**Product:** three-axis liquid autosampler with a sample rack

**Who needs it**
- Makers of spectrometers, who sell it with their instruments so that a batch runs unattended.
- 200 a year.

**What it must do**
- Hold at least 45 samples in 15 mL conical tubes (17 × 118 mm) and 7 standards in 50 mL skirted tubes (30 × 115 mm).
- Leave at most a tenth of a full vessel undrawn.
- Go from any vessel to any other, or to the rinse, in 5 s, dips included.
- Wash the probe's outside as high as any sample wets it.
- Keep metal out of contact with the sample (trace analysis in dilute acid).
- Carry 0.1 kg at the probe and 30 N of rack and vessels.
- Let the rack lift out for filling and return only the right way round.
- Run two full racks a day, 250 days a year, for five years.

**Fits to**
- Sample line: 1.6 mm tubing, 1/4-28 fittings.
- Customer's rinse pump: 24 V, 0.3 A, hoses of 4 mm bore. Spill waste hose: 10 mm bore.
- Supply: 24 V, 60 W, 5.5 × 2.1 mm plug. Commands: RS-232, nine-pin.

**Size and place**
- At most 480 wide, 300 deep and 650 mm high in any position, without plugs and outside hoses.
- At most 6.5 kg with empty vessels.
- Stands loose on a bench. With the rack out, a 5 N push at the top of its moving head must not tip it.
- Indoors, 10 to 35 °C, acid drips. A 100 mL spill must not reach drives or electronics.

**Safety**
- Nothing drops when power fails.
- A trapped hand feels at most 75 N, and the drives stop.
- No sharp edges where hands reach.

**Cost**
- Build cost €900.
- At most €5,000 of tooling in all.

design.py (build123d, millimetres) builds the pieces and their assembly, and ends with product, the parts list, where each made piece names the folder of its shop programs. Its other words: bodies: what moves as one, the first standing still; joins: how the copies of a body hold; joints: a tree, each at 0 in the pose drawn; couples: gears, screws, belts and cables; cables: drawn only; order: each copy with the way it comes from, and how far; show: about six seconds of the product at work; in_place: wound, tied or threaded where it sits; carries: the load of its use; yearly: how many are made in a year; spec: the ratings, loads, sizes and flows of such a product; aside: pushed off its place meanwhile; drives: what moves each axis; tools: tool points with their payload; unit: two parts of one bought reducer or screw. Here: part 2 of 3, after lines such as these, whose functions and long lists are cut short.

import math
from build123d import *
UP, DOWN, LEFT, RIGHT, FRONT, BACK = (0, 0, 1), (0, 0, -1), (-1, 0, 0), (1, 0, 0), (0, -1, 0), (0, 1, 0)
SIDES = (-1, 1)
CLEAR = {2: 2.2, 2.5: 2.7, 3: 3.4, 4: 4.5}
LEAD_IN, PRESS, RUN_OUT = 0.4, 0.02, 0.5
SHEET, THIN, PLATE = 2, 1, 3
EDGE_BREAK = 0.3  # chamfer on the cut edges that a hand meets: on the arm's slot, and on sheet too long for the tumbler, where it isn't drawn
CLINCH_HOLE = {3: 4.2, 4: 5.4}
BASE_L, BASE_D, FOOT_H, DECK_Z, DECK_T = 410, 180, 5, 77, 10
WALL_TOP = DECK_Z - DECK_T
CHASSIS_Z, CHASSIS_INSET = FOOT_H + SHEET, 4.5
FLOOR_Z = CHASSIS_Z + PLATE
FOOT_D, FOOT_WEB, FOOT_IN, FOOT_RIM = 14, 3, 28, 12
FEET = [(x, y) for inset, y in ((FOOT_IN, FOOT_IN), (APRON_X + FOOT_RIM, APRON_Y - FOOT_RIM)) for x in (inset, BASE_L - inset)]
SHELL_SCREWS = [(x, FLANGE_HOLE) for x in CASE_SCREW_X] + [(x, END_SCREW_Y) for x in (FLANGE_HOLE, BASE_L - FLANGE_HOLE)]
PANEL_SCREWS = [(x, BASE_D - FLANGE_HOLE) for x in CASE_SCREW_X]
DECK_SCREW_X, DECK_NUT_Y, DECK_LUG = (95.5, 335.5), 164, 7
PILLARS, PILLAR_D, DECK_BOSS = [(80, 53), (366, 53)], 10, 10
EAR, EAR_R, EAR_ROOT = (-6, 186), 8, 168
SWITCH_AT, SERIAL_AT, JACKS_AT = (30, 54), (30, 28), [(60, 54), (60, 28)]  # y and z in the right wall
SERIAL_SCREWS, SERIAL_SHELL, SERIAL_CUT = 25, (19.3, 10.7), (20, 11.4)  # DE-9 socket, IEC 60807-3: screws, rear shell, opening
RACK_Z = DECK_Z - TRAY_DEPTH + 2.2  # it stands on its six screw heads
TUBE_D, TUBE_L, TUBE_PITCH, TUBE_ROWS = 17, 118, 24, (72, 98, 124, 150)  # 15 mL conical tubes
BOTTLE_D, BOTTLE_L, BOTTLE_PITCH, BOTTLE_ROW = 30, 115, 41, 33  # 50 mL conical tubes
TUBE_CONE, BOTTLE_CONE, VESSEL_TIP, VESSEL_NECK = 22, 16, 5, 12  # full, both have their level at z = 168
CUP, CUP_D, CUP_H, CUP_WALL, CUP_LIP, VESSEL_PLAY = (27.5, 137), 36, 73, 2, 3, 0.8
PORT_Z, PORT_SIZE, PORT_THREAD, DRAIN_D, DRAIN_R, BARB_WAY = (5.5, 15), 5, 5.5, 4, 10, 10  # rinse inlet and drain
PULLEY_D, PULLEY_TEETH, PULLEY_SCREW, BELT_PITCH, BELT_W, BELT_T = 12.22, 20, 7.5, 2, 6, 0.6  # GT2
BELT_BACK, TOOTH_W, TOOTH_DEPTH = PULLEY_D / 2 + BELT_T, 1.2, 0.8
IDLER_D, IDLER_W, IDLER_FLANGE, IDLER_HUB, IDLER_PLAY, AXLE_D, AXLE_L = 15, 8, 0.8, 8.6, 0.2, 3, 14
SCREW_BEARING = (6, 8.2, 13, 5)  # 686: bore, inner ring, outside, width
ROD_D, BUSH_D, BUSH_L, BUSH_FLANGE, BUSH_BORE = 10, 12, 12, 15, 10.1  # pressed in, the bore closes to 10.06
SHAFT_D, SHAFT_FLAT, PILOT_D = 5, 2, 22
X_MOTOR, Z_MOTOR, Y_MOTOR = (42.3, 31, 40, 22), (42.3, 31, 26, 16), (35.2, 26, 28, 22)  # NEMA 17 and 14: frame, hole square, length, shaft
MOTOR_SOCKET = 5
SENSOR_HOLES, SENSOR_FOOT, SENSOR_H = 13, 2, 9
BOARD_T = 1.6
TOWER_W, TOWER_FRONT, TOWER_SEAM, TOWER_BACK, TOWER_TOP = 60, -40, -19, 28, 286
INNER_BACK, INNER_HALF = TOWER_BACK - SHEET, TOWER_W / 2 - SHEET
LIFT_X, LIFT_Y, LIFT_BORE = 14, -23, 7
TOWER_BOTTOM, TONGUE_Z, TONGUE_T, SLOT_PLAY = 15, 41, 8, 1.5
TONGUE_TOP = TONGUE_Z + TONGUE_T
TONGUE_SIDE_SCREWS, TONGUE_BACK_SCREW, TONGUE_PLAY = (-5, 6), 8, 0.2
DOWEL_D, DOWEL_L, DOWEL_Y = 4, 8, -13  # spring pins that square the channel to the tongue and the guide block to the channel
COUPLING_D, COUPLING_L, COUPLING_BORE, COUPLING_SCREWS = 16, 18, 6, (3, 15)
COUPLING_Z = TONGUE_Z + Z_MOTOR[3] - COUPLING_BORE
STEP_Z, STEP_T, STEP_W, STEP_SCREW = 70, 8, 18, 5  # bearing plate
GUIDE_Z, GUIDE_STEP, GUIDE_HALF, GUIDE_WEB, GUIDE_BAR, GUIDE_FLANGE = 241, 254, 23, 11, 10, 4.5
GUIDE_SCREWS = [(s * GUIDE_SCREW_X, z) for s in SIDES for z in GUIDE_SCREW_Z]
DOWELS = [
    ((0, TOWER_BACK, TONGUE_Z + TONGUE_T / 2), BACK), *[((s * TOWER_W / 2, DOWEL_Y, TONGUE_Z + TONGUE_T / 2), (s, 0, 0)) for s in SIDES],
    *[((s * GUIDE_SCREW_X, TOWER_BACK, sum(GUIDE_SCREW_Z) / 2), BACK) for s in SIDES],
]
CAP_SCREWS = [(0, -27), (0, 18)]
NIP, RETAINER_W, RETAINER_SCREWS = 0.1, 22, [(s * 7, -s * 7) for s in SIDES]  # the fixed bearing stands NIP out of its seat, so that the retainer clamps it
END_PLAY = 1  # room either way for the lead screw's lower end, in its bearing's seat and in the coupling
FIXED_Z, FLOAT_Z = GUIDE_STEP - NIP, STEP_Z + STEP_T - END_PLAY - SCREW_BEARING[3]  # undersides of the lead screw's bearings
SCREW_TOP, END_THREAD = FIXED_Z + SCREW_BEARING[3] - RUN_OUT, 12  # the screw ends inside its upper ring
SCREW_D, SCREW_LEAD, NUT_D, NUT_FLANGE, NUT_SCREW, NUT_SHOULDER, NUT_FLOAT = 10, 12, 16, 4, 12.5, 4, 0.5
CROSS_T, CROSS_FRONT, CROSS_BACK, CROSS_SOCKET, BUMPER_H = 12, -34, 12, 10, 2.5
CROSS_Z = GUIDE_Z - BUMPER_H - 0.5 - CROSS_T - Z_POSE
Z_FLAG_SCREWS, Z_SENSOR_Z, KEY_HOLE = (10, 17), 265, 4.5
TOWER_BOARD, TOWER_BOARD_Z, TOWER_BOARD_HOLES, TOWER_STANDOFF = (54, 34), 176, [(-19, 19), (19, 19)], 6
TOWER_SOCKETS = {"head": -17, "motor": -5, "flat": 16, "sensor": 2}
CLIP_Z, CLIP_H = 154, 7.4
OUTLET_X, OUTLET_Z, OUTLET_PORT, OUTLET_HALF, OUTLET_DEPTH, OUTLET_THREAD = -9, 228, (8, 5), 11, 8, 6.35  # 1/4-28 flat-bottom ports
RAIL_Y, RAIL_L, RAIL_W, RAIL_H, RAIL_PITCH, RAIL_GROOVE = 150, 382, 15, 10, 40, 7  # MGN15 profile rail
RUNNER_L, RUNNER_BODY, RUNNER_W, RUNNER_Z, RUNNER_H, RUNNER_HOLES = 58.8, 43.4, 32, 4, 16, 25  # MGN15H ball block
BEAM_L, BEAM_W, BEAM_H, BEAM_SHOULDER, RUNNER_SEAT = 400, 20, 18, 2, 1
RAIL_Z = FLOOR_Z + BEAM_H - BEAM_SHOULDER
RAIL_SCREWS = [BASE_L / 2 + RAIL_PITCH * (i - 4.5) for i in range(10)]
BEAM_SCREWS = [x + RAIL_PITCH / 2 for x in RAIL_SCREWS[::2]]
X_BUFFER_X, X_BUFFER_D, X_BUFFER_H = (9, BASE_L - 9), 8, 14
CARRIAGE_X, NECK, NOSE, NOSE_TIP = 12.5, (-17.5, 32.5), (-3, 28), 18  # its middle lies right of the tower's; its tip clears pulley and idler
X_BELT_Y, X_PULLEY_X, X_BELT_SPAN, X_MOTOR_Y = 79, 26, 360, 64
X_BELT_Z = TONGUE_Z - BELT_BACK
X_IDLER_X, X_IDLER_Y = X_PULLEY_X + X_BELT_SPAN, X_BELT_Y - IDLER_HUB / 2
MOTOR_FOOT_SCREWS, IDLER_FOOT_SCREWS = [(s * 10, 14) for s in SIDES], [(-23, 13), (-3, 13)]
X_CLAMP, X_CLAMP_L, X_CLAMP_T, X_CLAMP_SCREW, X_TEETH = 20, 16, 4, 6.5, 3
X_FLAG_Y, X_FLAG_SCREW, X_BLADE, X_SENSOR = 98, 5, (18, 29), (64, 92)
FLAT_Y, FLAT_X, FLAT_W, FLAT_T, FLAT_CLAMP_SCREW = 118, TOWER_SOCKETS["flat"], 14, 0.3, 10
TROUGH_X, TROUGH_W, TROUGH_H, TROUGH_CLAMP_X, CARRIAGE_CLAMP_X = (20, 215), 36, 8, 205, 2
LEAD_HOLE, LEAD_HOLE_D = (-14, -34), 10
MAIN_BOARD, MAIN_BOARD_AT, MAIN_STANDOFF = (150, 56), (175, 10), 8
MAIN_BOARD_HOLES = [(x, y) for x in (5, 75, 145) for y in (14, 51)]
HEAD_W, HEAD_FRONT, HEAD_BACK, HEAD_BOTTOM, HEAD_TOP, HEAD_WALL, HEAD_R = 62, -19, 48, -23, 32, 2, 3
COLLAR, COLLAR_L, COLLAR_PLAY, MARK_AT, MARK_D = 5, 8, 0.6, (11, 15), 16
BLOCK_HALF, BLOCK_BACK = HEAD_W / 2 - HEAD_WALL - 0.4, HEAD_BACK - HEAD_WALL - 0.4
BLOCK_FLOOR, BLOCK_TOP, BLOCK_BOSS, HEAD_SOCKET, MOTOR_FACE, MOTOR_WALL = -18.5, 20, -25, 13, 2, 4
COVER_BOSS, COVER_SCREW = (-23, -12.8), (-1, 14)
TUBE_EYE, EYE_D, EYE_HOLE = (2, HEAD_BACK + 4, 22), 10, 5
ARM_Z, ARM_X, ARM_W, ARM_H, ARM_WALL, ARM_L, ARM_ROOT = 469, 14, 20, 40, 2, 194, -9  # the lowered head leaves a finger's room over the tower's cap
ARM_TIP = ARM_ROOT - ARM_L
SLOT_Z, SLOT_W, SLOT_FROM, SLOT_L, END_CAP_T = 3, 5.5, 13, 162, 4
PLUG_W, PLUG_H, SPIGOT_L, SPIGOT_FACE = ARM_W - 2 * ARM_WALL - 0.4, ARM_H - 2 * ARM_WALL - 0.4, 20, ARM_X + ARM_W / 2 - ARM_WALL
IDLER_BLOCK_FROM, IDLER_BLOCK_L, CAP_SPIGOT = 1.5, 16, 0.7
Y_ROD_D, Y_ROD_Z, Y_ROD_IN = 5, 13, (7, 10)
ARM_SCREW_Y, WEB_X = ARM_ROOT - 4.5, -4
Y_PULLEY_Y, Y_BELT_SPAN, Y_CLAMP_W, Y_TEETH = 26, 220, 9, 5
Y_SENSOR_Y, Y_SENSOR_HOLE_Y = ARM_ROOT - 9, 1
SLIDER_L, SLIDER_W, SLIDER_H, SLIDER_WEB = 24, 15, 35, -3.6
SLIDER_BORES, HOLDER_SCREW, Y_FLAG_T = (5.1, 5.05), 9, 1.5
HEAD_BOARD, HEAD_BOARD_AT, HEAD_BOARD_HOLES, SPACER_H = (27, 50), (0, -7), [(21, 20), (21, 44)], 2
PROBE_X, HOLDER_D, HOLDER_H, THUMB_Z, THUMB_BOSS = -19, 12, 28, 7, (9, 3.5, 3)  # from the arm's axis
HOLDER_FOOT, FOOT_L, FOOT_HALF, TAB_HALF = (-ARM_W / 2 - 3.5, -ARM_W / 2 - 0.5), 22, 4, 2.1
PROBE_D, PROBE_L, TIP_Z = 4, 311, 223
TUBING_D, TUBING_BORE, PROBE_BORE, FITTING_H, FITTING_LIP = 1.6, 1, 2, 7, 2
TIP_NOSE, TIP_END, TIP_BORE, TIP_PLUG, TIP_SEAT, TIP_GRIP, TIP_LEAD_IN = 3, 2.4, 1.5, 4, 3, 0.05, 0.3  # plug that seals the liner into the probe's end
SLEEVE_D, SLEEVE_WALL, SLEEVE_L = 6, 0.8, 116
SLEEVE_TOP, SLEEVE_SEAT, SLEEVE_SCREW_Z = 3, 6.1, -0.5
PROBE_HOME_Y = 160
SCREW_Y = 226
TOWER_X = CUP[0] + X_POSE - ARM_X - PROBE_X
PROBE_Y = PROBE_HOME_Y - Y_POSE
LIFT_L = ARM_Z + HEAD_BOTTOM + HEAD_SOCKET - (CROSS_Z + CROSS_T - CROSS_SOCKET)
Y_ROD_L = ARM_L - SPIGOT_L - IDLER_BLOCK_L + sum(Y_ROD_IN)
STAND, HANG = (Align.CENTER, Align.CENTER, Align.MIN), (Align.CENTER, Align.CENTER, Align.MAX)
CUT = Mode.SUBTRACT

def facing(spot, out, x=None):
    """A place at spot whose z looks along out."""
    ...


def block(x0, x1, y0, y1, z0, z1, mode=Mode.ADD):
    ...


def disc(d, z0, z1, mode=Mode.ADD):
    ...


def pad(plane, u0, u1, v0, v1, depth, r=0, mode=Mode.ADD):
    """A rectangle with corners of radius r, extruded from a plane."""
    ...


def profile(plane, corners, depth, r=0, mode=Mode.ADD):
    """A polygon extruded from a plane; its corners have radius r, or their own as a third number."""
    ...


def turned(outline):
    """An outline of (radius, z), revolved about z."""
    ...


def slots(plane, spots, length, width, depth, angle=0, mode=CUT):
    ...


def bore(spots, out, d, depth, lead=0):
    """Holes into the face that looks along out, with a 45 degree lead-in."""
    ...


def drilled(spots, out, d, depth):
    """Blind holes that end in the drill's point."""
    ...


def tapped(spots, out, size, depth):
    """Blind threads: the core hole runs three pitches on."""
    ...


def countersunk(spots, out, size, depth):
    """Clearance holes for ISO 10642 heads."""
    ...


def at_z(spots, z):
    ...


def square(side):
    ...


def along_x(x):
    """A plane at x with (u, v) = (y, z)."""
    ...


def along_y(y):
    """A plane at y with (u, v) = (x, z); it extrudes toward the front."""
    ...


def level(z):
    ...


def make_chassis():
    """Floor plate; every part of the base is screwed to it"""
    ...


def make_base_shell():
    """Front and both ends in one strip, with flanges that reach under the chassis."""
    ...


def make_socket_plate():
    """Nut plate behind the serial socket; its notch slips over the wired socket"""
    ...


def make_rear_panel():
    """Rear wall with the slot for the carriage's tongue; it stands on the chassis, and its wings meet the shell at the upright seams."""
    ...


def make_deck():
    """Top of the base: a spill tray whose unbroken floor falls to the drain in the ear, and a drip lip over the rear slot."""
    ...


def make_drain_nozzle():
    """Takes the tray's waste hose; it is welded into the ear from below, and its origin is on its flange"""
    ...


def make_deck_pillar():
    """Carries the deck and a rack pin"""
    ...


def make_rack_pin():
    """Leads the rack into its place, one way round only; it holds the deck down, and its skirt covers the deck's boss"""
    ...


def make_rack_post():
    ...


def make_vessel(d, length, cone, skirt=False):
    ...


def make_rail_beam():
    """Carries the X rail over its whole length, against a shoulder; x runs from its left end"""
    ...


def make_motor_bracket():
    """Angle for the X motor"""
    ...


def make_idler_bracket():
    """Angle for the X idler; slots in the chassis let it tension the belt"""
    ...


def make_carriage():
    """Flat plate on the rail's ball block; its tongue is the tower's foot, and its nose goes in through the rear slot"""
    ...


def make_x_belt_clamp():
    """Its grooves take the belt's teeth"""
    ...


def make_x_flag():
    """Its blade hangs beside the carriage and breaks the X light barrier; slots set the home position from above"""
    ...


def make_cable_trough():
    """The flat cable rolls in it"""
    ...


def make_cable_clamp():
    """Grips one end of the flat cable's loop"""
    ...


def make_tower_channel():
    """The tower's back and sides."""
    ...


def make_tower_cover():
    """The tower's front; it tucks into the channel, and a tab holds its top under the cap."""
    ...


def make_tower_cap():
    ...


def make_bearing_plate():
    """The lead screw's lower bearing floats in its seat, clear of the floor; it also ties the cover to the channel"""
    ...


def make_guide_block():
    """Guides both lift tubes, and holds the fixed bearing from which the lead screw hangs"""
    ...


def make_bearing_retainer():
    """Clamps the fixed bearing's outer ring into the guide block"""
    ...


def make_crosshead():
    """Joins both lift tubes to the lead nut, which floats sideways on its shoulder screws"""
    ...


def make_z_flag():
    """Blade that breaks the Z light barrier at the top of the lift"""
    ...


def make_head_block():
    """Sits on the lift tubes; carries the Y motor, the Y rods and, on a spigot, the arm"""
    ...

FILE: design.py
def make_head_cover():
    """Drops over the head; a collar surrounds the arm."""
    half, inner, height = HEAD_W / 2, HEAD_W / 2 - HEAD_WALL, HEAD_TOP - HEAD_BOTTOM
    c0, c1, play = ARM_X - ARM_W / 2 - COLLAR, ARM_X + ARM_W / 2 + COLLAR, 0.4
    with BuildPart() as part:
        pad(level(HEAD_BOTTOM), -half, half, HEAD_FRONT, HEAD_BACK, height, HEAD_R)
        fillet(part.faces().sort_by(Axis.Z)[-1].edges(), HEAD_WALL)
        profile(along_y(HEAD_FRONT + HEAD_WALL), [(c0, HEAD_BOTTOM), (c1, HEAD_BOTTOM), (c1, ARM_H / 2 + COLLAR, 2), (c0, ARM_H / 2 + COLLAR, 2)], COLLAR_L + HEAD_WALL)
        fillet(part.faces().sort_by(Axis.Y)[0].edges().sort_by(Axis.Z)[1:], 1)
        pad(level(HEAD_BOTTOM), -inner, inner, HEAD_FRONT + HEAD_WALL, HEAD_BACK - HEAD_WALL, height - HEAD_WALL, 1, CUT)
        block(c0, ARM_X, HEAD_FRONT, ARM_ROOT - play, HEAD_BOTTOM, HEAD_TOP - HEAD_WALL)
        block(c0 + COLLAR - COLLAR_PLAY, c1 - COLLAR + COLLAR_PLAY, HEAD_FRONT - COLLAR_L, ARM_ROOT, HEAD_BOTTOM, ARM_H / 2 + COLLAR_PLAY, CUT)
        bore([(-half, *MARK_AT)], LEFT, MARK_D - 1.2, 0.6, 0.6)
        # Boss with an insert, side screw, and a flared eye in which the sample tubing slides
        pad(level(BLOCK_FLOOR), -inner - 1, COVER_BOSS[0] + 4, HEAD_FRONT + 1, ARM_ROOT - play, 10, 1)
        bore(at_z([COVER_BOSS], BLOCK_FLOOR), DOWN, 4, 7)
        block(BLOCK_HALF, inner, COVER_SCREW[0] - 4, COVER_SCREW[0] + 4, COVER_SCREW[1] - 4, HEAD_TOP - HEAD_WALL)
        bore([(half, *COVER_SCREW)], RIGHT, CLEAR[3], half - BLOCK_HALF)
        (x, y, z), r = TUBE_EYE, EYE_D / 2
        profile(level(z), [(x - r, HEAD_BACK), (x + r, HEAD_BACK), (x + r, y + r, r - 1), (x - r, y + r, r - 1)], 4)
        for mouth, out in ((z, DOWN), (z + 4, UP)):
            bore([(x, y, mouth)], out, EYE_HOLE, 4, 1)
    return part.part


def make_arm():
    """Rectangular tube with the holder's slot; y runs from its tip to its root."""
    with BuildPart() as part:
        pad(along_y(ARM_L), -ARM_W / 2, ARM_W / 2, -ARM_H / 2, ARM_H / 2, ARM_L, ARM_WALL)
        block(-ARM_W / 2 + ARM_WALL, ARM_W / 2 - ARM_WALL, 0, ARM_L, -ARM_H / 2 + ARM_WALL, ARM_H / 2 - ARM_WALL, CUT)
        slots(along_x(-ARM_W / 2), [(SLOT_FROM + SLOT_L / 2, SLOT_Z)], SLOT_L, SLOT_W, ARM_WALL)
        chamfer(part.faces().sort_by(Axis.X)[0].inner_wires()[0].edges(), EDGE_BREAK)
        bore([(ARM_W / 2, ARM_SCREW_Y - ARM_TIP, s * Y_ROD_Z) for s in SIDES], RIGHT, CLEAR[3], ARM_WALL)
    return part.part


def make_end_cap():
    """Closes the arm; it is bonded on, located by a low spigot"""
    with BuildPart() as part:
        pad(along_y(0), -ARM_W / 2, ARM_W / 2, -ARM_H / 2, ARM_H / 2, END_CAP_T, ARM_WALL)
        fillet(part.faces().sort_by(Axis.Y)[0].edges(), 1)
        pad(along_y(CAP_SPIGOT), -PLUG_W / 2, PLUG_W / 2, -PLUG_H / 2, PLUG_H / 2, CAP_SPIGOT, 1)
    return part.part


def make_idler_block():
    """Holds the far ends of the Y rods and the idler's axle; drawn out along the rods, it tensions the belt"""
    half, rods = IDLER_HUB / 2 + IDLER_PLAY, [(0, IDLER_BLOCK_L, s * Y_ROD_Z) for s in SIDES]
    with BuildPart() as part:
        pad(along_y(IDLER_BLOCK_L), -PLUG_W / 2, PLUG_W / 2, -PLUG_H / 2, PLUG_H / 2, IDLER_BLOCK_L - IDLER_BLOCK_FROM, 1)
        pad(along_y(IDLER_BLOCK_L), -half, half, -IDLER_D / 2 - 1.3, IDLER_D / 2 + 1.3, IDLER_BLOCK_L, 2.5, CUT)
        chamfer(part.faces().sort_by(Axis.Y)[-1].inner_wires()[0].edges(), LEAD_IN)
        bore(rods, BACK, Y_ROD_D, Y_ROD_IN[0] + RUN_OUT, LEAD_IN)
        bore([(PLUG_W / 2, IDLER_BLOCK_L - Y_ROD_IN[0] / 2, s * Y_ROD_Z) for s in SIDES], RIGHT, 3, PLUG_W / 2)
        bore([(PLUG_W / 2, Y_PULLEY_Y - Y_BELT_SPAN - ARM_TIP, 0)], RIGHT, AXLE_D - PRESS, PLUG_W, LEAD_IN)
    return part.part


def make_slider():
    """Runs on the Y rods; both strands of the belt pass through its open side"""
    w, h, half = SLIDER_W / 2, SLIDER_H / 2, SLIDER_L / 2
    with BuildPart() as part:
        pad(along_y(half), -w, w, -h, h, SLIDER_L, 1.5)
        block(SLIDER_WEB, w, -half, half, -BELT_BACK - 1.5, BELT_BACK, CUT)
        for s, d in zip(SIDES, SLIDER_BORES):
            bore([(0, half, s * Y_ROD_Z)], BACK, d, SLIDER_L, LEAD_IN)
        bore([(-w, s * HOLDER_SCREW, SLOT_Z) for s in SIDES], LEFT, CLEAR[2], w)
        countersunk([(-w, 0, 0)], LEFT, 2, w)
    return part.part


def make_y_belt_clamp():
    """Traps the belt's teeth under the slider's roof; its tail is the Y flag"""
    x1, top, half = SLIDER_WEB + Y_CLAMP_W, PULLEY_D / 2, SLIDER_L / 2
    flag_end = SCREW_Y + LIFT_Y + Y_SENSOR_Y + 1 - PROBE_HOME_Y
    with BuildPart() as part:
        block(SLIDER_WEB, x1, -half, half, -4, top)
        block(WEB_X + 5, x1, half, flag_end, -Y_FLAG_T / 2, Y_FLAG_T / 2)
        for i in range(-Y_TEETH, Y_TEETH + 1):
            block(SLIDER_WEB, x1, BELT_PITCH * i - TOOTH_W / 2, BELT_PITCH * i + TOOTH_W / 2, top - TOOTH_DEPTH, top, CUT)
        bore([(SLIDER_WEB, s * HOLDER_SCREW, SLOT_Z) for s in SIDES] + [(SLIDER_WEB, 0, 0)], LEFT, 2, Y_CLAMP_W)
    return part.part


def make_probe_holder():
    """Barrel for guide and probe, a foot along the arm, and a tab through the slot; its origin is on the probe."""
    x0, x1, tab, half = HOLDER_FOOT[0] - PROBE_X, HOLDER_FOOT[1] - PROBE_X, -SLIDER_W / 2 - PROBE_X, HOLDER_SCREW + 2.5
    reach, wide, rise = THUMB_BOSS
    with BuildPart() as part:
        disc(HOLDER_D, -HOLDER_H / 2, HOLDER_H / 2)
        chamfer(part.edges().sort_by(Axis.Z)[-1], 1.5)
        with BuildSketch(level(-FOOT_HALF)) as foot:
            Circle(HOLDER_D / 2)
            Polygon((x0, -FOOT_L), (x1, -FOOT_L), (x1, half), (x0, half), align=None)
            fillet(foot.vertices().sort_by_distance((x0, 0, 0))[:2], 2.1)
        extrude(amount=2 * FOOT_HALF)
        with BuildSketch(level(-FOOT_HALF)) as boss:
            Circle(HOLDER_D / 2)
            Polygon((-reach, -wide), (0, -wide), (0, wide), (-reach, wide), align=None)
            fillet(boss.vertices().sort_by_distance((-HOLDER_D / 2, 0, 0))[:2], 2.1)
        extrude(amount=FOOT_HALF + THUMB_Z + rise)
        profile(level(-TAB_HALF), [(x1 - 1, -half - 3), (x1, -half - 3), (x1, -half, 2.1), (tab, -half), (tab, half), (x1 - 1, half)], 2 * TAB_HALF)
        bore([(0, 0, HOLDER_H / 2)], UP, PROBE_D + 0.1, HOLDER_H, LEAD_IN)
        # The guide slips in up to a shoulder, and has a set screw of its own; the thumb screw bears on the probe above it
        bore([(0, 0, -HOLDER_H / 2)], DOWN, SLEEVE_SEAT, HOLDER_H / 2 + SLEEVE_TOP, LEAD_IN)
        bore([(x0, s * HOLDER_SCREW, 0) for s in SIDES], LEFT, CLEAR[2], tab - x0)
        bore([(-reach, 0, z) for z in (THUMB_Z, SLEEVE_SCREW_Z)], LEFT, 3, reach)
    return part.part


def make_tube(d, inside, length):
    with BuildPart() as part:
        disc(d, 0, length)
        disc(inside, 0, length, CUT)
    return part.part


def make_probe_guide():
    return make_tube(SLEEVE_D, SLEEVE_D - 2 * SLEEVE_WALL, SLEEVE_L)


def make_probe():
    """Carbon-fibre stiffening tube; the sample runs only in the PTFE liner, which slides through it with 0.4 mm of play."""
    with BuildPart() as part:
        disc(PROBE_D, 0, PROBE_L)
        disc(PROBE_BORE, 0, PROBE_L, CUT)
        # Reamed seat of the tip
        drilled([(0, 0, 0)], DOWN, TIP_SEAT, TIP_PLUG + 1)
        bore([(0, 0, 0)], DOWN, TIP_SEAT, TIP_PLUG, TIP_LEAD_IN / 2)
    return part.part


def make_probe_tip():
    """PTFE: its nose is tight on the liner and its plug in the probe, so that no sample gets between them; its origin is on its shoulder"""
    r = (TIP_SEAT + TIP_GRIP) / 2
    with BuildPart() as part:
        turned([(0, -TIP_NOSE), (TIP_END / 2, -TIP_NOSE), (PROBE_D / 2, -RUN_OUT), (PROBE_D / 2, 0), (r, 0), (r, TIP_PLUG - TIP_LEAD_IN), (r - TIP_LEAD_IN, TIP_PLUG), (0, TIP_PLUG)])
        bore([(0, 0, TIP_PLUG)], UP, TIP_BORE, TIP_PLUG + TIP_NOSE)
        drilled([(0, 0, TIP_PLUG)], UP, TUBING_D, TIP_PLUG)
        bore([(0, 0, TIP_PLUG)], UP, TUBING_D, TIP_LEAD_IN, TIP_LEAD_IN / 2)
    return part.part


# Boards


def bare_board(x0, size, holes, d):
    with BuildPart() as part:
        pad(level(0), x0, x0 + size[0], 0, size[1], BOARD_T, 2)
        bore(at_z(holes, BOARD_T), UP, d, BOARD_T)
    return part.part


def make_main_board():
    return bare_board(0, MAIN_BOARD, MAIN_BOARD_HOLES, 3.2)


def make_tower_board():
    return bare_board(-TOWER_BOARD[0] / 2, TOWER_BOARD, TOWER_BOARD_HOLES, 3.2)


def make_head_board():
    return bare_board(0, HEAD_BOARD, HEAD_BOARD_HOLES, 2.7)


# Bought parts


def make_screw(standard, d, length):
    """Socket screws: ISO 4762 cap, ISO 7380 button, ISO 10642 countersunk, ISO 4026 set screw, and a plain stud."""
    r, tip = d / 2, 0.12 * d
    shank = [(0, -length), (r - tip, -length), (r, tip - length)]
    cap = {2: 1.9, 2.5: 2.25, 3: 2.75, 4: 3.5}[d]
    head = {
        "ISO4762": [(r, 0), (cap, 0), (cap, 0.9 * d), (0.9 * cap, d), (0, d)],
        "ISO7380": [(r, 0), (0.95 * d, 0), (0.95 * d, 0.08 * d), (0.8 * d, 0.3 * d), (0.4 * d, 0.55 * d), (0, 0.55 * d)],
        "ISO10642": [(r, -0.62 * d), (1.12 * d, 0), (0, 0)],
    }.get(standard, [(r, 0), (0, 0)])
    with BuildPart() as part:
        turned(shank + head)
        if standard != "ROD":
            with BuildSketch(level(head[-1][1])):
                RegularPolygon({"ISO4762": 0.4, "ISO4026": 0.25}.get(standard, 0.31) * d, 6, major_radius=False)
            extrude(amount=-0.4 * d, mode=CUT)
    return part.part


def make_clinch_nut(d):
    across, height = {3: (6.3, 1.5), 4: (7.9, 2)}[d]
    with BuildPart() as part:
        turned([(d / 2, -0.9), (CLINCH_HOLE[d] / 2, -0.9), (CLINCH_HOLE[d] / 2, 0), (across / 2, 0), (across / 2, height), (d / 2, height)])
    return part.part


def make_insert():
    with BuildPart() as part:
        disc(4, -5, 0)
        disc(3, -5, 0, CUT)
    return part.part


def make_rod(d, length, inside=0):
    with BuildPart() as part:
        turned([(inside / 2, 0), (d / 2 - 0.3, 0), (d / 2, 0.3), (d / 2, length - 0.3), (d / 2 - 0.3, length), (inside / 2, length)])
    return part.part


def make_o_ring(inside, cord):
    with BuildPart() as part:
        Torus((inside + cord) / 2, cord / 2)
    return part.part


def make_bumper():
    with BuildPart() as part:
        Cone(3.35, 4, BUMPER_H, align=HANG)
    return part.part


def make_grommet(d):
    with BuildPart() as part:
        turned([(d / 2 - 0.8, -8), (d / 2 + 2 * PRESS, -8), (d / 2 + 2 * PRESS, 0), (d / 2 + 1, 0), (d / 2 + 1, 0.8), (d / 2 - 0.3, 0.8), (d / 2 - 0.8, 0.3)])
    return part.part


def make_foot():
    with BuildPart() as part:
        turned([(2.2, 0), (FOOT_D / 2, 0), (FOOT_D / 2 - 0.7, -CHASSIS_Z), (4.2, -CHASSIS_Z), (4.2, -FOOT_WEB), (2.2, -FOOT_WEB)])
    return part.part


def make_stator(frame, holes, length, _):
    """Stepper motor's case: two end bells, the stack between them, and a socket on its -y side."""
    half, bell = frame / 2, 8
    with BuildPart() as part:
        for z0, z1, corner in ((-length, bell - length, 3), (bell - length, -bell, 5), (-bell, 0, 3)):
            with BuildSketch(level(z0)) as outline:
                Rectangle(frame, frame)
                chamfer(outline.vertices(), corner)
            extrude(amount=z1 - z0)
        disc(PILOT_D, 0, 2)
        block(-8, 8, -half - MOTOR_SOCKET, -half, 1 - length, 7 - length)
        disc(0.53 * frame, bell - length - 0.5, 0.5 - bell, CUT)
        disc(SHAFT_D, 1 - length, 2, CUT)
        bore(at_z(square(holes), 0), UP, 3, 5.5)
    return part.part


def make_rotor(frame, _, length, shaft):
    with BuildPart() as part:
        disc(SHAFT_D, 1.5 - length, shaft)
        disc(0.53 * frame - 0.4, 8 - length, -8)
        block(SHAFT_FLAT, SHAFT_D, -SHAFT_D, SHAFT_D, 4, shaft, CUT)
    return part.part


def make_pulley():
    """GT2 pulley about the middle of its teeth; the hub lies toward -z."""
    with BuildPart() as part:
        with BuildSketch(level(-3.7)):
            Circle(PULLEY_D / 2)
            with PolarLocations(PULLEY_D / 2 - 0.2, PULLEY_TEETH, 9):
                Circle(0.555, mode=CUT)
        extrude(amount=7.4)
        disc(16, -11.2, -3.7)
        disc(16, 3.7, 4.8)
        disc(SHAFT_D, -11.2, 4.8, CUT)
        bore([(8, 0, -PULLEY_SCREW)], RIGHT, 3, 8)
    return part.part


def make_idler():
    """Wheel of a GT2 idler; its two ball bearings are inside."""
    r, rim, half = PULLEY_D / 2, IDLER_D / 2, IDLER_W / 2
    side = [(2.52, half), (rim, half), (rim, half - IDLER_FLANGE), (r, half - IDLER_FLANGE)]
    with BuildPart() as part:
        turned(side + [(u, -z) for u, z in reversed(side)])
    return part.part


def rail_section(play=0):
    w, z = RAIL_W / 2 + play, RAIL_GROOVE
    side = [(w, 0), (w, z - 1.2), (w - 1.2, z), (w, z + 1.2), (w, RAIL_H + play)]
    return side + [(-y, z) for y, z in reversed(side)]


def make_rail():
    holes = [(x, 0, RAIL_H) for x in RAIL_SCREWS]
    with BuildPart() as part:
        profile(along_x((BASE_L - RAIL_L) / 2), rail_section(), RAIL_L)
        bore(holes, UP, 3.5, RAIL_H)
        bore(holes, UP, 6, 4.5)
    return part.part


def make_runner():
    """Ball block with its two end caps; its origin is on the rail's underside."""
    with BuildPart() as part:
        block(-RUNNER_BODY / 2, RUNNER_BODY / 2, -RUNNER_W / 2, RUNNER_W / 2, RUNNER_Z, RUNNER_H)
        block(-RUNNER_L / 2, RUNNER_L / 2, 0.5 - RUNNER_W / 2, RUNNER_W / 2 - 0.5, RUNNER_Z, RUNNER_H - 0.5)
        profile(along_x(-RUNNER_L / 2), rail_section(2 * PRESS), RUNNER_L, mode=CUT)
        bore(at_z(square(RUNNER_HOLES), RUNNER_H), UP, 3, 4)
    return part.part


def make_bush():
    """Flanged bush as sold; its origin is under the flange."""
    r, inside = BUSH_D / 2 + PRESS, BUSH_BORE / 2
    with BuildPart() as part:
        turned([(inside, THIN - BUSH_L), (r - 0.4, THIN - BUSH_L), (r, THIN - BUSH_L + 0.8), (r, 0), (BUSH_FLANGE / 2, 0), (BUSH_FLANGE / 2, THIN), (inside + 0.4, THIN), (inside, THIN - 0.4)])
    return part.part


def make_shoulder_screw():
    """Its origin is the shoulder's face; the shoulder is 0.1 longer than the nut's flange is thick."""
    r, neck = NUT_SHOULDER / 2, NUT_FLANGE + 0.1
    with BuildPart() as part:
        turned([(0, -7), (1.15, -7), (1.5, -6.65), (1.5, 0), (r, 0), (r, neck), (3.5, neck), (3.5, neck + 3), (0, neck + 3)])
        with BuildSketch(level(neck + 3)):
            RegularPolygon(1, 6, major_radius=False)
        extrude(amount=-1.8, mode=CUT)
    return part.part


def make_belt(span):
    """The belt's back, from the pulley at the origin along +x; its teeth are left off"""
    with BuildPart() as part:
        with BuildSketch(level(-BELT_W / 2)):
            with Locations((span / 2, 0)):
                SlotCenterToCenter(span, 2 * BELT_BACK)
                SlotCenterToCenter(span, PULLEY_D, mode=CUT)
        extrude(amount=BELT_W)
    return part.part


def make_lead_screw():
    """Tr10 x 12, six starts, with a 6 mm journal at each end and an M4 hole in the upper one; its thread is left off"""
    z0, z1, z2, top, r = COUPLING_Z + COUPLING_L - COUPLING_BORE + END_PLAY, FLOAT_Z + SCREW_BEARING[3], FIXED_Z, SCREW_TOP, SCREW_D / 2
    with BuildPart() as part:
        turned([(0, z0), (2.6, z0), (3, z0 + 0.4), (3, z1), (4, z1), (4, z1 + 1), (r, z1 + 2), (r, z2 - 2), (4, z2 - 1), (4, z2), (3, z2), (3, top - 0.4), (2.6, top), (0, top)])
        block(2.5, 4, -3, 3, z0, z0 + COUPLING_BORE, CUT)
        tapped([(0, 0, top)], UP, 4, END_THREAD)
    return part.part


def make_lead_nut():
    with BuildPart() as part:
        disc(NUT_D, -CROSS_T, 2 * NUT_FLANGE)
        pad(level(0), -NUT_SCREW - 4, NUT_SCREW + 4, -NUT_D / 2 - 1, NUT_D / 2 + 1, NUT_FLANGE, 6)
        disc(SCREW_D + 0.1, -CROSS_T, 2 * NUT_FLANGE, CUT)
        bore([(s * NUT_SCREW, 0, NUT_FLANGE) for s in SIDES], UP, NUT_SHOULDER + 2 * NUT_FLOAT, NUT_FLANGE)
    return part.part


def make_coupling():
    """Oldham coupling with blind hubs: it seats on the end of the motor's shaft."""
    with BuildPart() as part:
        disc(COUPLING_D, 0, COUPLING_BORE + 1)
        disc(COUPLING_D - 0.6, 0, COUPLING_L)
        disc(COUPLING_D, COUPLING_L - COUPLING_BORE - 1, COUPLING_L)
        bore([(0, 0, 0)], DOWN, SHAFT_D, COUPLING_BORE, LEAD_IN)
        bore([(0, 0, COUPLING_L)], UP, SCREW_BEARING[0], COUPLING_BORE, LEAD_IN)
        bore([(COUPLING_D / 2, 0, z) for z in COUPLING_SCREWS], RIGHT, 3, COUPLING_D / 2)
    return part.part


def make_light_barrier():
    """The flag passes along x between its two towers."""
    with BuildPart() as part:
        pad(level(0), -9, 9, -4.5, 4.5, SENSOR_FOOT, 1)
        for s in SIDES:
            block(-3, 3, s * 1.5, s * 4.5, SENSOR_FOOT, SENSOR_H)
        bore([(s * SENSOR_HOLES / 2, 0, SENSOR_FOOT) for s in SIDES], UP, CLEAR[2], SENSOR_FOOT)
    return part.part


def make_switch():
    with BuildPart() as part:
        block(-9.5, 9.5, -6.35, 6.35, -11, 0)
        block(-10.5, 10.5, -7.5, 7.5, 0, 2)
        profile(along_y(5), [(-8.3, 2), (8.3, 2), (8.3, 5.1), (-8.3, 3.1)], 10)
        for s in SIDES:
            block(s * 3.1, s * 3.9, -2.4, 2.4, -17.1, -11)
    return part.part


def make_jack():
    with BuildPart() as part:
        turned([(0, -13), (3.25, -13), (3.25, -8), (4, -8), (4, 0), (5, 0), (5, 2), (2.8, 2), (2.8, -7), (1, -7), (1, 1), (0, 1)])
    return part.part


def make_pump_socket():
    """M8 circular socket; its three contacts are insulated from the wall."""
    with BuildPart() as part:
        turned([(0, -13), (3.25, -13), (3.25, -8), (4, -8), (4, 0), (5, 0), (5, 2), (0, 2)])
        bore(at_z([(-1.7, 0), (1.7, 0), (0, 1.7)], 2), UP, 1.1, 6)
    return part.part


def make_nut(d, flats, height, collar=0):
    with BuildPart() as part:
        with BuildSketch():
            RegularPolygon(flats / 2, 6, major_radius=False)
        extrude(amount=height)
        disc(0.9 * flats, 0, max(height, collar))
        disc(d, 0, max(height, collar), CUT)
    return part.part


def make_jack_post():
    """Takes the locking screw of the serial plug."""
    with BuildPart() as part:
        with BuildSketch():
            RegularPolygon(4.75 / 2, 6, major_radius=False)
        extrude(amount=4.8)
        disc(3, -6, 0)
        bore([(0, 0, 4.8)], UP, 2.85, 4)
    return part.part


def make_cable_clip():
    with BuildPart() as part:
        pad(level(0), -6, 6, -4, 4, 1.2, 1)
        block(-3, 3, -3, 3, 1.2, CLIP_H + 2.8)
        bore([(0, 3, CLIP_H)], BACK, 3.1, 6)
    return part.part

def make_serial_socket():
    with BuildPart() as part:
        pad(level(0), -15.4, 15.4, -6.25, 6.25, 1, 1)
        profile(level(1), [(-7.2, -4), (7.2, -4), (8.6, 4), (-8.6, 4)], 6, 2)
        pad(level(-4.2), -SERIAL_SHELL[0] / 2, SERIAL_SHELL[0] / 2, -SERIAL_SHELL[1] / 2, SERIAL_SHELL[1] / 2, 4.2, 2)
        pad(level(-8), -6.5, 6.5, -2.5, 2.5, 4, 1)
        bore([(s * SERIAL_SCREWS / 2, 0, 1) for s in SIDES], UP, 3.1, 1)
        bore([(2.77 * (i - n / 2), y, 7) for n, y in ((4, 1.42), (3, -1.42)) for i in range(n + 1)], UP, 1.1, 5)
    return part.part


def make_thumb_screw():
    with BuildPart() as part:
        turned([(0, -10), (1.2, -10), (1.5, -9.7), (1.5, 0), (3, 0), (4, 2), (4, 9.5), (3.3, 10.5), (0, 10.5)])
        with PolarLocations(4.2, 14):
            disc(1.2, 2, 10.5, CUT)
    return part.part


def make_probe_fitting():
    """Grips the probe, and with a short lip its liner."""
    grip, throat = PROBE_D / 2 - 2 * PRESS, TUBING_D / 2 - PRESS
    with BuildPart() as part:
        turned([(grip, LEAD_IN - 5), (grip + LEAD_IN, -5), (3.3, -5), (4.5, 0), (4.5, 3), (3, FITTING_H), (throat, FITTING_H), (throat, FITTING_H - FITTING_LIP), (PROBE_BORE / 2 + LEAD_IN, 0), (grip, 0)])
    return part.part


def make_union():
    with BuildPart() as part:
        turned([(0.8, -13), (3, -13), (4, -11), (4, 11), (3, 13), (0.8, 13)])
    return part.part


def make_outlet():
    """Union with a mounting hole and a 1/4-28 port at each end, along y: one for the sample tubing, one for the analyser's line."""
    x, z = OUTLET_PORT
    with BuildPart() as part:
        pad(level(0), -5, 14, -OUTLET_HALF, OUTLET_HALF, 2 * z, 2)
        bore([(0, 0, 2 * z)], UP, CLEAR[3], 2 * z)
        bore([(x, OUTLET_HALF, z)], BACK, TUBING_BORE, 2 * OUTLET_HALF)
        for s, out in zip(SIDES, (FRONT, BACK)):
            bore([(x, s * OUTLET_HALF, z)], out, OUTLET_THREAD, OUTLET_DEPTH)
    return part.part


def make_outlet_fitting():
    """Fluted nut whose ferrule grips the tubing and seals on the port's floor, at z = 0."""
    inside, r, head = TUBING_D / 2, OUTLET_THREAD / 2, OUTLET_DEPTH + 2
    with BuildPart() as part:
        turned([(inside, 0), (2.4, 0), (2.4, 2), (r, 2), (r, head), (4, head), (4, head + 8), (inside, head + 8)])
        with PolarLocations(4.2, 12):
            disc(1.2, head, head + 8, CUT)
    return part.part


def make_barb():
    with BuildPart() as part:
        with BuildSketch():
            RegularPolygon(3.5, 6, major_radius=False)
        extrude(amount=3)
        turned([(0, -4), (PORT_SIZE / 2, -4), (PORT_SIZE / 2, 0), (1.9, 0), (1.9, 7), (2.4, 7), (1.8, 11), (0, 11)])
        disc(2.6, -4, 11, CUT)
    return part.part


# Cable ways


def way(*runs, r):
    """Points and directions of a cable from runs of (body, frame, corners), its corners rounded to r."""
    corners = [(body, (frame * Pos(*p)).position) for body, frame, points in runs for p in points]
    out = []
    for k, (body, p) in enumerate(corners):
        come = (p - corners[k - 1][1]).normalized() if k else None
        go = (corners[k + 1][1] - p).normalized() if k < len(corners) - 1 else None
        if come is None or go is None or come.get_angle(go) < 1:
            stops = [(p, go if come is None else come)]
        else:
            back = r * math.tan(math.radians(come.get_angle(go) / 2))
            stops = [(p - come * back, come), (p + go * back, go)]
        for spot, heading in stops:
            if not out or (spot - Vector(out[-1][1])).length > 0.5:
                out.append([body, [round(v, 2) for v in spot], [round(v, 3) for v in heading]])
    return out


# Places
BASE = Location()
TOWER = Pos(TOWER_X, SCREW_Y, 0)
HEAD = TOWER * Pos(0, LIFT_Y, ARM_Z)
ARM = HEAD * Pos(ARM_X, 0, 0)
TIP = ARM * Pos(0, ARM_TIP, 0)
SLIDER = Pos(TOWER_X + ARM_X, PROBE_Y, ARM_Z)
PROBE = SLIDER * Pos(PROBE_X, 0, SLOT_Z)
CROSS = TOWER * Pos(0, 0, CROSS_Z)
X_SHAFT = facing((X_PULLEY_X, X_MOTOR_Y, X_BELT_Z), BACK, UP) * Rot(0, 0, 180)
X_PULLEY = X_SHAFT * Pos(0, 0, X_BELT_Y - X_MOTOR_Y)
X_IDLER = facing((X_IDLER_X, X_BELT_Y, X_BELT_Z), BACK)
Z_SHAFT = TOWER * Pos(0, 0, TONGUE_Z)
Y_SHAFT = HEAD * facing((MOTOR_FACE, Y_PULLEY_Y, 0), RIGHT, BACK) * Rot(0, 0, -90)
Y_PULLEY = Y_SHAFT * Pos(0, 0, ARM_X - MOTOR_FACE) * Rot(180, 0, 0)
Y_IDLER = ARM * facing((0, Y_PULLEY_Y - Y_BELT_SPAN, 0), RIGHT)
SENSORS = [
    Pos(*X_SENSOR, FLOOR_Z),
    TOWER * facing((GUIDE_WEB, CROSS_BACK + THIN / 2, Z_SENSOR_Z), RIGHT, UP),
    ARM * facing((WEB_X, Y_SENSOR_Y, 0), RIGHT, BACK),
]
MAIN_PCB = Pos(*MAIN_BOARD_AT, CHASSIS_Z + MAIN_STANDOFF)
TOWER_PCB = TOWER * facing((0, TOWER_BACK - TOWER_STANDOFF, TOWER_BOARD_Z), FRONT, RIGHT)
HEAD_PCB = HEAD * Pos(*HEAD_BOARD_AT, BLOCK_TOP + SPACER_H)
CABLE_CLAMPS = [Pos(TROUGH_CLAMP_X, FLAT_Y, FLOOR_Z + THIN), Pos(TOWER_X + CARRIAGE_CLAMP_X, FLAT_Y, TONGUE_TOP)]
OUTLET = TOWER * facing((OUTLET_X, TOWER_BACK, OUTLET_Z), BACK, LEFT)
FERRULE = OUTLET * facing((OUTLET_PORT[0], OUTLET_DEPTH - OUTLET_HALF, OUTLET_PORT[1]), FRONT)
RUNNER = Pos(TOWER_X + CARRIAGE_X, RAIL_Y, RAIL_Z)
PROBE_TIP = PROBE * Pos(0, 0, TIP_Z - ARM_Z - SLOT_Z)
LOOP = PROBE * Rot(0, 0, -53)
UNION = LOOP * Pos(-13, 8, 77)
RACK = Pos(0, 0, RACK_Z)
RINSE = RACK * Pos(*CUP, SHEET)
DRAIN = Pos(*EAR, WALL_TOP)

if __name__ == "__main__":
    cap2x5, cap2x16, cap3x8, cap3x12, cap3x16 = (make_screw("ISO4762", *size) for size in ((2, 5), (2, 16), (3, 8), (3, 12), (3, 16)))
    button25x8, button3x4, button3x6, button3x8, button3x16, button3x20 = (make_screw("ISO7380", *size) for size in ((2.5, 8), (3, 4), (3, 6), (3, 8), (3, 16), (3, 20)))
    button4x8, button4x10, button4x16 = (make_screw("ISO7380", 4, length) for length in (8, 10, 16))
    sunk2x8, sunk3x8, sunk3x10 = (make_screw("ISO10642", *size) for size in ((2, 8), (3, 8), (3, 10)))
    set3x5, set3x6, set4x6 = (make_screw("ISO4026", *size) for size in ((3, 5), (3, 6), (4, 6)))
    stud, pin_stud, shoulder_screw, dowel = make_screw("ROD", 4, 16), make_screw("ROD", 4, 25), make_shoulder_screw(), make_rod(DOWEL_D + 2 * PRESS, DOWEL_L, 2.4)
    nut3, nut4 = make_clinch_nut(3), make_clinch_nut(4)
    foot, pillar, pin, post, idler, pulley = make_foot(), make_deck_pillar(), make_rack_pin(), make_rack_post(), make_idler(), make_pulley()
    lift_tube, y_rod = make_rod(ROD_D, LIFT_L, LIFT_BORE), make_rod(Y_ROD_D, Y_ROD_L)
    bush, idler_hub, spacer, barb = make_bush(), make_tube(5, AXLE_D, IDLER_HUB), make_tube(5, CLEAR[2.5], SPACER_H), make_barb()
    main_standoff, tower_standoff = make_tube(CLINCH_HOLE[3], 3, MAIN_STANDOFF), make_tube(CLINCH_HOLE[3], 3, TOWER_STANDOFF)
    inside, ring, outside, width = SCREW_BEARING
    inner_ring, outer_ring = make_tube(ring, inside, width), make_tube(outside, ring, width)
    x_buffer, y_buffer, bumper, barrier, cable_clamp = make_tube(X_BUFFER_D, 3.1, X_BUFFER_H), make_o_ring(Y_ROD_D - 0.5, 1.5), make_bumper(), make_light_barrier(), make_cable_clamp()
    jack_post, jack_nut = make_jack_post(), make_nut(8, 13, 4)
    tube, bottle = make_vessel(TUBE_D, TUBE_L, TUBE_CONE), make_vessel(BOTTLE_D, BOTTLE_L, BOTTLE_CONE, skirt=True)
    screw_seats = [TOWER * Pos(0, 0, z) for z in (FLOAT_Z, FIXED_Z)]
    motor_foot = [(X_PULLEY_X + x, X_MOTOR_Y + y) for x, y in MOTOR_FOOT_SCREWS]
    idler_foot = [(X_IDLER_X + x, X_IDLER_Y + y) for x, y in IDLER_FOOT_SCREWS]
    tongue, step = TONGUE_Z + TONGUE_T / 2, STEP_Z + STEP_T / 2

    assembly = Compound(children=[
        Pos(0, 0, CHASSIS_Z) * make_chassis(),  # Chassis-1
        Pos(0, 0, FOOT_H) * make_base_shell(),  # Base shell-1
        Pos(0, 0, FOOT_H) * make_rear_panel(),  # Rear panel-1
        Pos(0, 0, WALL_TOP) * make_deck(),  # Deck-1
        DRAIN * make_drain_nozzle(),  # Drain nozzle-1
        *[Pos(x, y, FLOOR_Z) * nut4 for x, y in FEET + SHELL_SCREWS],  # Case nut
        *[Pos(x, y, FLOOR_Z + SHEET) * nut4 for x, y in PANEL_SCREWS],  # Panel nut
        *[facing(spot, DOWN) * button4x8 for spot in at_z(SHELL_SCREWS, FOOT_H) + at_z(PANEL_SCREWS, CHASSIS_Z)],  # Case screw
        *[Pos(x, y, CHASSIS_Z) * foot for x, y in FEET],  # Foot
        *[facing((x, y, CHASSIS_Z - FOOT_WEB), DOWN) * button4x8 for x, y in FEET],  # Foot screw
        *[Pos(x, y, FLOOR_Z) * pillar for x, y in PILLARS],  # Deck pillar
        *[facing((x, y, CHASSIS_Z), DOWN) * button4x10 for x, y in PILLARS],  # Pillar screw
        *[Pos(x, y, DECK_Z + 8) * pin_stud for x, y in PILLARS],  # Pin stud
        *[Pos(x, y, DECK_Z) * pin for x, y in PILLARS],  # Rack pin
        *[facing((x, DECK_NUT_Y, WALL_TOP - SHEET), DOWN) * nut4 for x in DECK_SCREW_X],  # Deck nut
        *[Pos(x, DECK_NUT_Y, DECK_Z) * button4x16 for x in DECK_SCREW_X],  # Deck screw
        facing((BASE_L, *SWITCH_AT), RIGHT, BACK) * make_switch(),  # Power switch-1
        facing((BASE_L, *JACKS_AT[0]), RIGHT) * make_jack(),  # Jack-1
        facing((BASE_L, *JACKS_AT[1]), RIGHT) * make_pump_socket(),  # Pump socket-1
        *[facing((BASE_L - SHEET, y, z), LEFT) * jack_nut for y, z in JACKS_AT],  # Jack nut
        facing((BASE_L, *SERIAL_AT), RIGHT, BACK) * make_serial_socket(),  # Serial socket-1
        *[facing((BASE_L + 1, SERIAL_AT[0] + s * SERIAL_SCREWS / 2, SERIAL_AT[1]), RIGHT) * jack_post for s in SIDES],  # Socket screw
        facing((BASE_L - SHEET - PLATE, *SERIAL_AT), RIGHT, BACK) * make_socket_plate(),  # Socket plate-1
        MAIN_PCB * make_main_board(),  # Main board-1
        *[MAIN_PCB * Pos(x, y, -MAIN_STANDOFF) * main_standoff for x, y in MAIN_BOARD_HOLES],  # Main standoff
        *[MAIN_PCB * Pos(x, y, BOARD_T) * button3x6 for x, y in MAIN_BOARD_HOLES],  # Main board screw
        Pos(0, FLAT_Y, FLOOR_Z) * make_cable_trough(),  # Cable trough-1
        *[Pos(TROUGH_X[0] + 10, FLAT_Y + s * FLAT_CLAMP_SCREW, FLOOR_Z + THIN) * button3x4 for s in SIDES],  # Trough screw
        *[place * cable_clamp for place in CABLE_CLAMPS],  # Cable clamp
        *[place * Pos(0, s * FLAT_CLAMP_SCREW, 4) * button3x8 for place in CABLE_CLAMPS for s in SIDES],  # Cable clamp screw
        *[place * barrier for place in SENSORS],  # Light barrier
        *[place * Pos(s * SENSOR_HOLES / 2, 0, SENSOR_FOOT) * cap2x5 for place in SENSORS for s in SIDES],  # Barrier screw

        Pos((BASE_L - BEAM_L) / 2, RAIL_Y, FLOOR_Z + BEAM_H / 2) * make_rail_beam(),  # Rail beam-1
        *[facing((x, RAIL_Y, CHASSIS_Z), DOWN) * sunk3x10 for x in BEAM_SCREWS],  # Beam screw
        Pos(0, RAIL_Y, RAIL_Z) * make_rail(),  # X rail-1
        *[Pos(x, RAIL_Y, RAIL_Z + RAIL_H - 4.5) * cap3x12 for x in RAIL_SCREWS],  # Rail screw
        *[Pos(x, RAIL_Y, RAIL_Z) * x_buffer for x in X_BUFFER_X],  # X buffer
        *[Pos(x, RAIL_Y, RAIL_Z + X_BUFFER_H) * button3x20 for x in X_BUFFER_X],  # Buffer screw
        Pos(X_PULLEY_X, X_MOTOR_Y, FLOOR_Z) * make_motor_bracket(),  # Motor bracket-1
        Pos(X_IDLER_X, X_IDLER_Y, FLOOR_Z) * make_idler_bracket(),  # Idler bracket-1
        *[Pos(x, y, FLOOR_Z + SHEET) * nut3 for x, y in motor_foot + idler_foot],  # Bracket nut
        *[facing((x, y, CHASSIS_Z), DOWN) * sunk3x8 for x, y in motor_foot],  # Motor bracket screw
        *[facing((x, y, CHASSIS_Z), DOWN) * button3x8 for x, y in idler_foot],  # Tension screw
        X_SHAFT * make_stator(*X_MOTOR),  # X motor-1
        X_SHAFT * make_rotor(*X_MOTOR),  # X rotor-1
        *[X_SHAFT * Pos(x, y, SHEET) * button3x6 for x, y in square(X_MOTOR[1])],  # X motor screw
        *[place * pulley for place in (X_PULLEY, Y_PULLEY)],  # Pulley
        *[place * facing((SHAFT_FLAT + 5, 0, -PULLEY_SCREW), RIGHT) * set3x5 for place in (X_PULLEY, Y_PULLEY)],  # Pulley screw
        *[place * idler for place in (X_IDLER, Y_IDLER)],  # Idler
        *[place * Pos(0, 0, -IDLER_HUB / 2) * idler_hub for place in (X_IDLER, Y_IDLER)],  # Idler hub
        X_IDLER * Pos(0, 0, IDLER_HUB / 2) * cap3x16,  # Idler screw-1
        facing((X_IDLER_X, X_IDLER_Y - SHEET, X_BELT_Z), FRONT) * make_nut(3, 5.5, 2.4, 4),  # Idler nut-1
        facing((X_PULLEY_X, X_BELT_Y, X_BELT_Z), BACK, RIGHT) * make_belt(X_BELT_SPAN),  # X belt-1

        TOWER * Pos(0, 0, TONGUE_Z) * make_carriage(),  # Carriage-1
        RUNNER * make_runner(),  # X block-1
        *[Pos(TOWER_X + CARRIAGE_X + x, RAIL_Y + y, TONGUE_TOP - 2.5) * button3x8 for x, y in square(RUNNER_HOLES)],  # Carriage screw
        Pos(TOWER_X + CARRIAGE_X, X_BELT_Y, TONGUE_Z) * make_x_belt_clamp(),  # X belt clamp-1
        *[Pos(TOWER_X + CARRIAGE_X, X_BELT_Y + s * X_CLAMP_SCREW, TONGUE_TOP) * cap3x12 for s in SIDES],  # X clamp screw
        Pos(TOWER_X + CARRIAGE_X, X_FLAG_Y, TONGUE_TOP) * make_x_flag(),  # X flag-1
        *[Pos(TOWER_X + CARRIAGE_X + s * X_FLAG_SCREW, X_FLAG_Y, TONGUE_TOP + THIN) * button3x6 for s in SIDES],  # X flag screw
        TOWER * facing((*LEAD_HOLE, TONGUE_Z), DOWN) * make_grommet(LEAD_HOLE_D),  # Carriage grommet-1
        Z_SHAFT * make_stator(*Z_MOTOR),  # Z motor-1
        Z_SHAFT * make_rotor(*Z_MOTOR),  # Z rotor-1
        *[Z_SHAFT * Pos(x, y, TONGUE_T - 3.5) * cap3x8 for x, y in square(Z_MOTOR[1])],  # Z motor screw
        TOWER * Pos(0, 0, COUPLING_Z) * make_coupling(),  # Coupling-1
        *[TOWER * facing((flat + 5, 0, COUPLING_Z + z), RIGHT) * set3x5 for flat, z in zip((SHAFT_FLAT, 2.5), COUPLING_SCREWS)],  # Coupling screw
        TOWER * make_tower_channel(),  # Tower channel-1
        *[TOWER * facing(spot, out) * Pos(0, 0, -DOWEL_L) * dowel for spot, out in DOWELS],  # Tower pin
        *[TOWER * facing((s * TOWER_W / 2, y, tongue), (s, 0, 0)) * button3x8 for s in SIDES for y in TONGUE_SIDE_SCREWS],  # Channel side screw
        *[TOWER * facing((x, TOWER_BACK, z), BACK) * button3x8 for x, z in [(s * u, z) for u, z in ((TONGUE_BACK_SCREW, tongue), (STEP_SCREW, step)) for s in SIDES] + GUIDE_SCREWS],  # Channel screw
        TOWER * Pos(0, 0, STEP_Z) * make_bearing_plate(),  # Bearing plate-1
        TOWER * Pos(0, 0, GUIDE_Z) * make_guide_block(),  # Guide block-1
        *[TOWER * facing((s * LIFT_X, LIFT_Y, z), out) * bush for z, out in ((GUIDE_Z, DOWN), (TOWER_TOP - THIN, UP)) for s in SIDES],  # Z bush
        *[seat * inner_ring for seat in screw_seats],  # Screw bearing inner
        *[seat * outer_ring for seat in screw_seats],  # Screw bearing outer
        TOWER * Pos(0, 0, FIXED_Z - SHEET) * make_bearing_retainer(),  # Bearing retainer-1
        *[TOWER * facing((x, y, FIXED_Z - SHEET), DOWN) * button3x8 for x, y in RETAINER_SCREWS],  # Retainer screw
        *[TOWER * facing((0, LIFT_Y, z), out) * bumper for z, out in ((STEP_Z + STEP_T, DOWN), (GUIDE_Z, UP))],  # Z buffer
        TOWER * make_lead_screw(),  # Lead screw-1
        TOWER * Pos(0, 0, FIXED_Z + width) * button4x10,  # Journal screw-1
        TOWER * make_tower_cover(),  # Tower cover-1
        *[TOWER * facing((s * STEP_SCREW, TOWER_FRONT, step), FRONT) * button3x8 for s in SIDES],  # Tower cover screw
        TOWER * Pos(0, 0, TOWER_TOP) * make_tower_cap(),  # Tower cap-1
        *[TOWER * Pos(x, y, TOWER_TOP + PLATE) * sunk3x10 for x, y in CAP_SCREWS],  # Tower cap screw
        TOWER_PCB * make_tower_board(),  # Tower board-1
        *[TOWER_PCB * Pos(x, y, -TOWER_STANDOFF) * tower_standoff for x, y in TOWER_BOARD_HOLES],  # Tower standoff
        *[TOWER_PCB * Pos(x, y, BOARD_T) * button3x6 for x, y in TOWER_BOARD_HOLES],  # Tower board screw
        TOWER * facing((TOWER_SOCKETS["head"], INNER_BACK, CLIP_Z), FRONT, RIGHT) * make_cable_clip(),  # Cable clip-1
        OUTLET * make_outlet(),  # Outlet union-1
        FERRULE * make_outlet_fitting(),  # Outlet fitting-1
        OUTLET * Pos(0, 0, 10) * button3x16,  # Outlet screw-1
        OUTLET * facing((0, 0, -SHEET), DOWN) * nut3,  # Outlet nut-1

        CROSS * make_crosshead(),  # Crosshead-1
        CROSS * Pos(0, 0, CROSS_T) * make_lead_nut(),  # Lead nut-1
        *[CROSS * Pos(s * NUT_SCREW, 0, CROSS_T) * shoulder_screw for s in SIDES],  # Lead nut screw
        CROSS * facing((0, CROSS_BACK + THIN, 0), FRONT, RIGHT) * make_z_flag(),  # Z flag-1
        *[CROSS * facing((x, CROSS_BACK + THIN, CROSS_T / 2), BACK) * cap2x5 for x in Z_FLAG_SCREWS],  # Z flag screw
        *[CROSS * Pos(s * LIFT_X, LIFT_Y, CROSS_T - CROSS_SOCKET) * lift_tube for s in SIDES],  # Lift tube
        *[CROSS * facing((s * LIFT_X, LIFT_Y - ROD_D / 2 - 6, CROSS_T - CROSS_SOCKET / 2), FRONT) * set4x6 for s in SIDES],  # Crosshead screw
        HEAD * make_head_block(),  # Head block-1
        *[place * make_grommet(LIFT_BORE) for place in (CROSS * facing((-LIFT_X, LIFT_Y, 0), DOWN), ARM * facing((WEB_X, Y_SENSOR_HOLE_Y, 0), RIGHT), HEAD * Pos(-LIFT_X, 0, HEAD_BOTTOM + HEAD_SOCKET + 2))],  # Head grommet
        *[HEAD * facing((s * (LIFT_X + ROD_D / 2 + 6), 0, HEAD_BOTTOM + HEAD_SOCKET - 4), (s, 0, 0)) * set4x6 for s in SIDES],  # Head screw
        Y_SHAFT * make_stator(*Y_MOTOR),  # Y motor-1
        Y_SHAFT * make_rotor(*Y_MOTOR),  # Y rotor-1
        *[Y_SHAFT * Pos(x, y, MOTOR_WALL) * cap3x8 for x, y in square(Y_MOTOR[1])],  # Y motor screw
        *[TIP * facing((0, IDLER_BLOCK_L - Y_ROD_IN[0], s * Y_ROD_Z), BACK) * y_rod for s in SIDES],  # Y rod
        *[TIP * facing((Y_ROD_D / 2 + 5, y, s * Y_ROD_Z), RIGHT) * set3x5 for y in (ARM_L - SPIGOT_L + 5, IDLER_BLOCK_L - Y_ROD_IN[0] / 2) for s in SIDES],  # Y rod screw
        *[TIP * facing((0, y, Y_ROD_Z), BACK) * y_buffer for y in (ARM_L - SPIGOT_L - 0.75, IDLER_BLOCK_L + 0.75)],  # Y buffer
        TIP * make_idler_block(),  # Idler block-1
        Y_IDLER * Pos(0, 0, PLUG_W / 2 - AXLE_L) * make_rod(AXLE_D, AXLE_L),  # Idler axle-1
        ARM * facing((0, Y_PULLEY_Y, 0), RIGHT, FRONT) * make_belt(Y_BELT_SPAN),  # Y belt-1
        TIP * make_arm(),  # Arm-1
        *[ARM * facing((ARM_W / 2, ARM_SCREW_Y, s * Y_ROD_Z), RIGHT) * button3x8 for s in SIDES],  # Arm screw
        TIP * make_end_cap(),  # End cap-1
        HEAD_PCB * make_head_board(),  # Head board-1
        *[HEAD_PCB * Pos(x, y, -SPACER_H) * spacer for x, y in HEAD_BOARD_HOLES],  # Board spacer
        *[HEAD_PCB * Pos(x, y, BOARD_T) * button25x8 for x, y in HEAD_BOARD_HOLES],  # Head board screw
        HEAD * make_head_cover(),  # Head cover-1
        HEAD * facing((*COVER_BOSS, BLOCK_FLOOR), DOWN) * make_insert(),  # Cover insert-1
        HEAD * facing((*COVER_BOSS, HEAD_BOTTOM), DOWN) * sunk3x10,  # Cover bottom screw-1
        HEAD * facing((HEAD_W / 2, *COVER_SCREW), RIGHT) * button3x8,  # Cover side screw-1

        SLIDER * make_slider(),  # Slider-1
        SLIDER * make_y_belt_clamp(),  # Y belt clamp-1
        SLIDER * facing((-SLIDER_W / 2, 0, 0), LEFT) * sunk2x8,  # Y clamp screw-1
        PROBE * make_probe_holder(),  # Probe holder-1
        *[SLIDER * facing((HOLDER_FOOT[0], s * HOLDER_SCREW, SLOT_Z), LEFT) * cap2x16 for s in SIDES],  # Holder screw
        PROBE * facing((-PROBE_D / 2 - 10, 0, THUMB_Z), LEFT) * make_thumb_screw(),  # Thumb screw-1
        PROBE * Pos(0, 0, SLEEVE_TOP - SLEEVE_L) * make_probe_guide(),  # Probe guide-1
        PROBE * facing((-SLEEVE_D / 2 - 6, 0, SLEEVE_SCREW_Z), LEFT) * set3x6,  # Guide screw-1
        PROBE_TIP * Pos(0, 0, TIP_NOSE) * make_probe(),  # Probe-1
        PROBE_TIP * Pos(0, 0, TIP_NOSE) * make_probe_tip(),  # Probe tip-1
        PROBE_TIP * make_tube(TUBING_D, TUBING_BORE, TIP_NOSE + PROBE_L + FITTING_H),  # Probe liner-1
        PROBE_TIP * Pos(0, 0, TIP_NOSE + PROBE_L) * make_probe_fitting(),  # Probe fitting-1
        UNION * Rot(0, 90, 0) * make_union(),  # Tube union-1
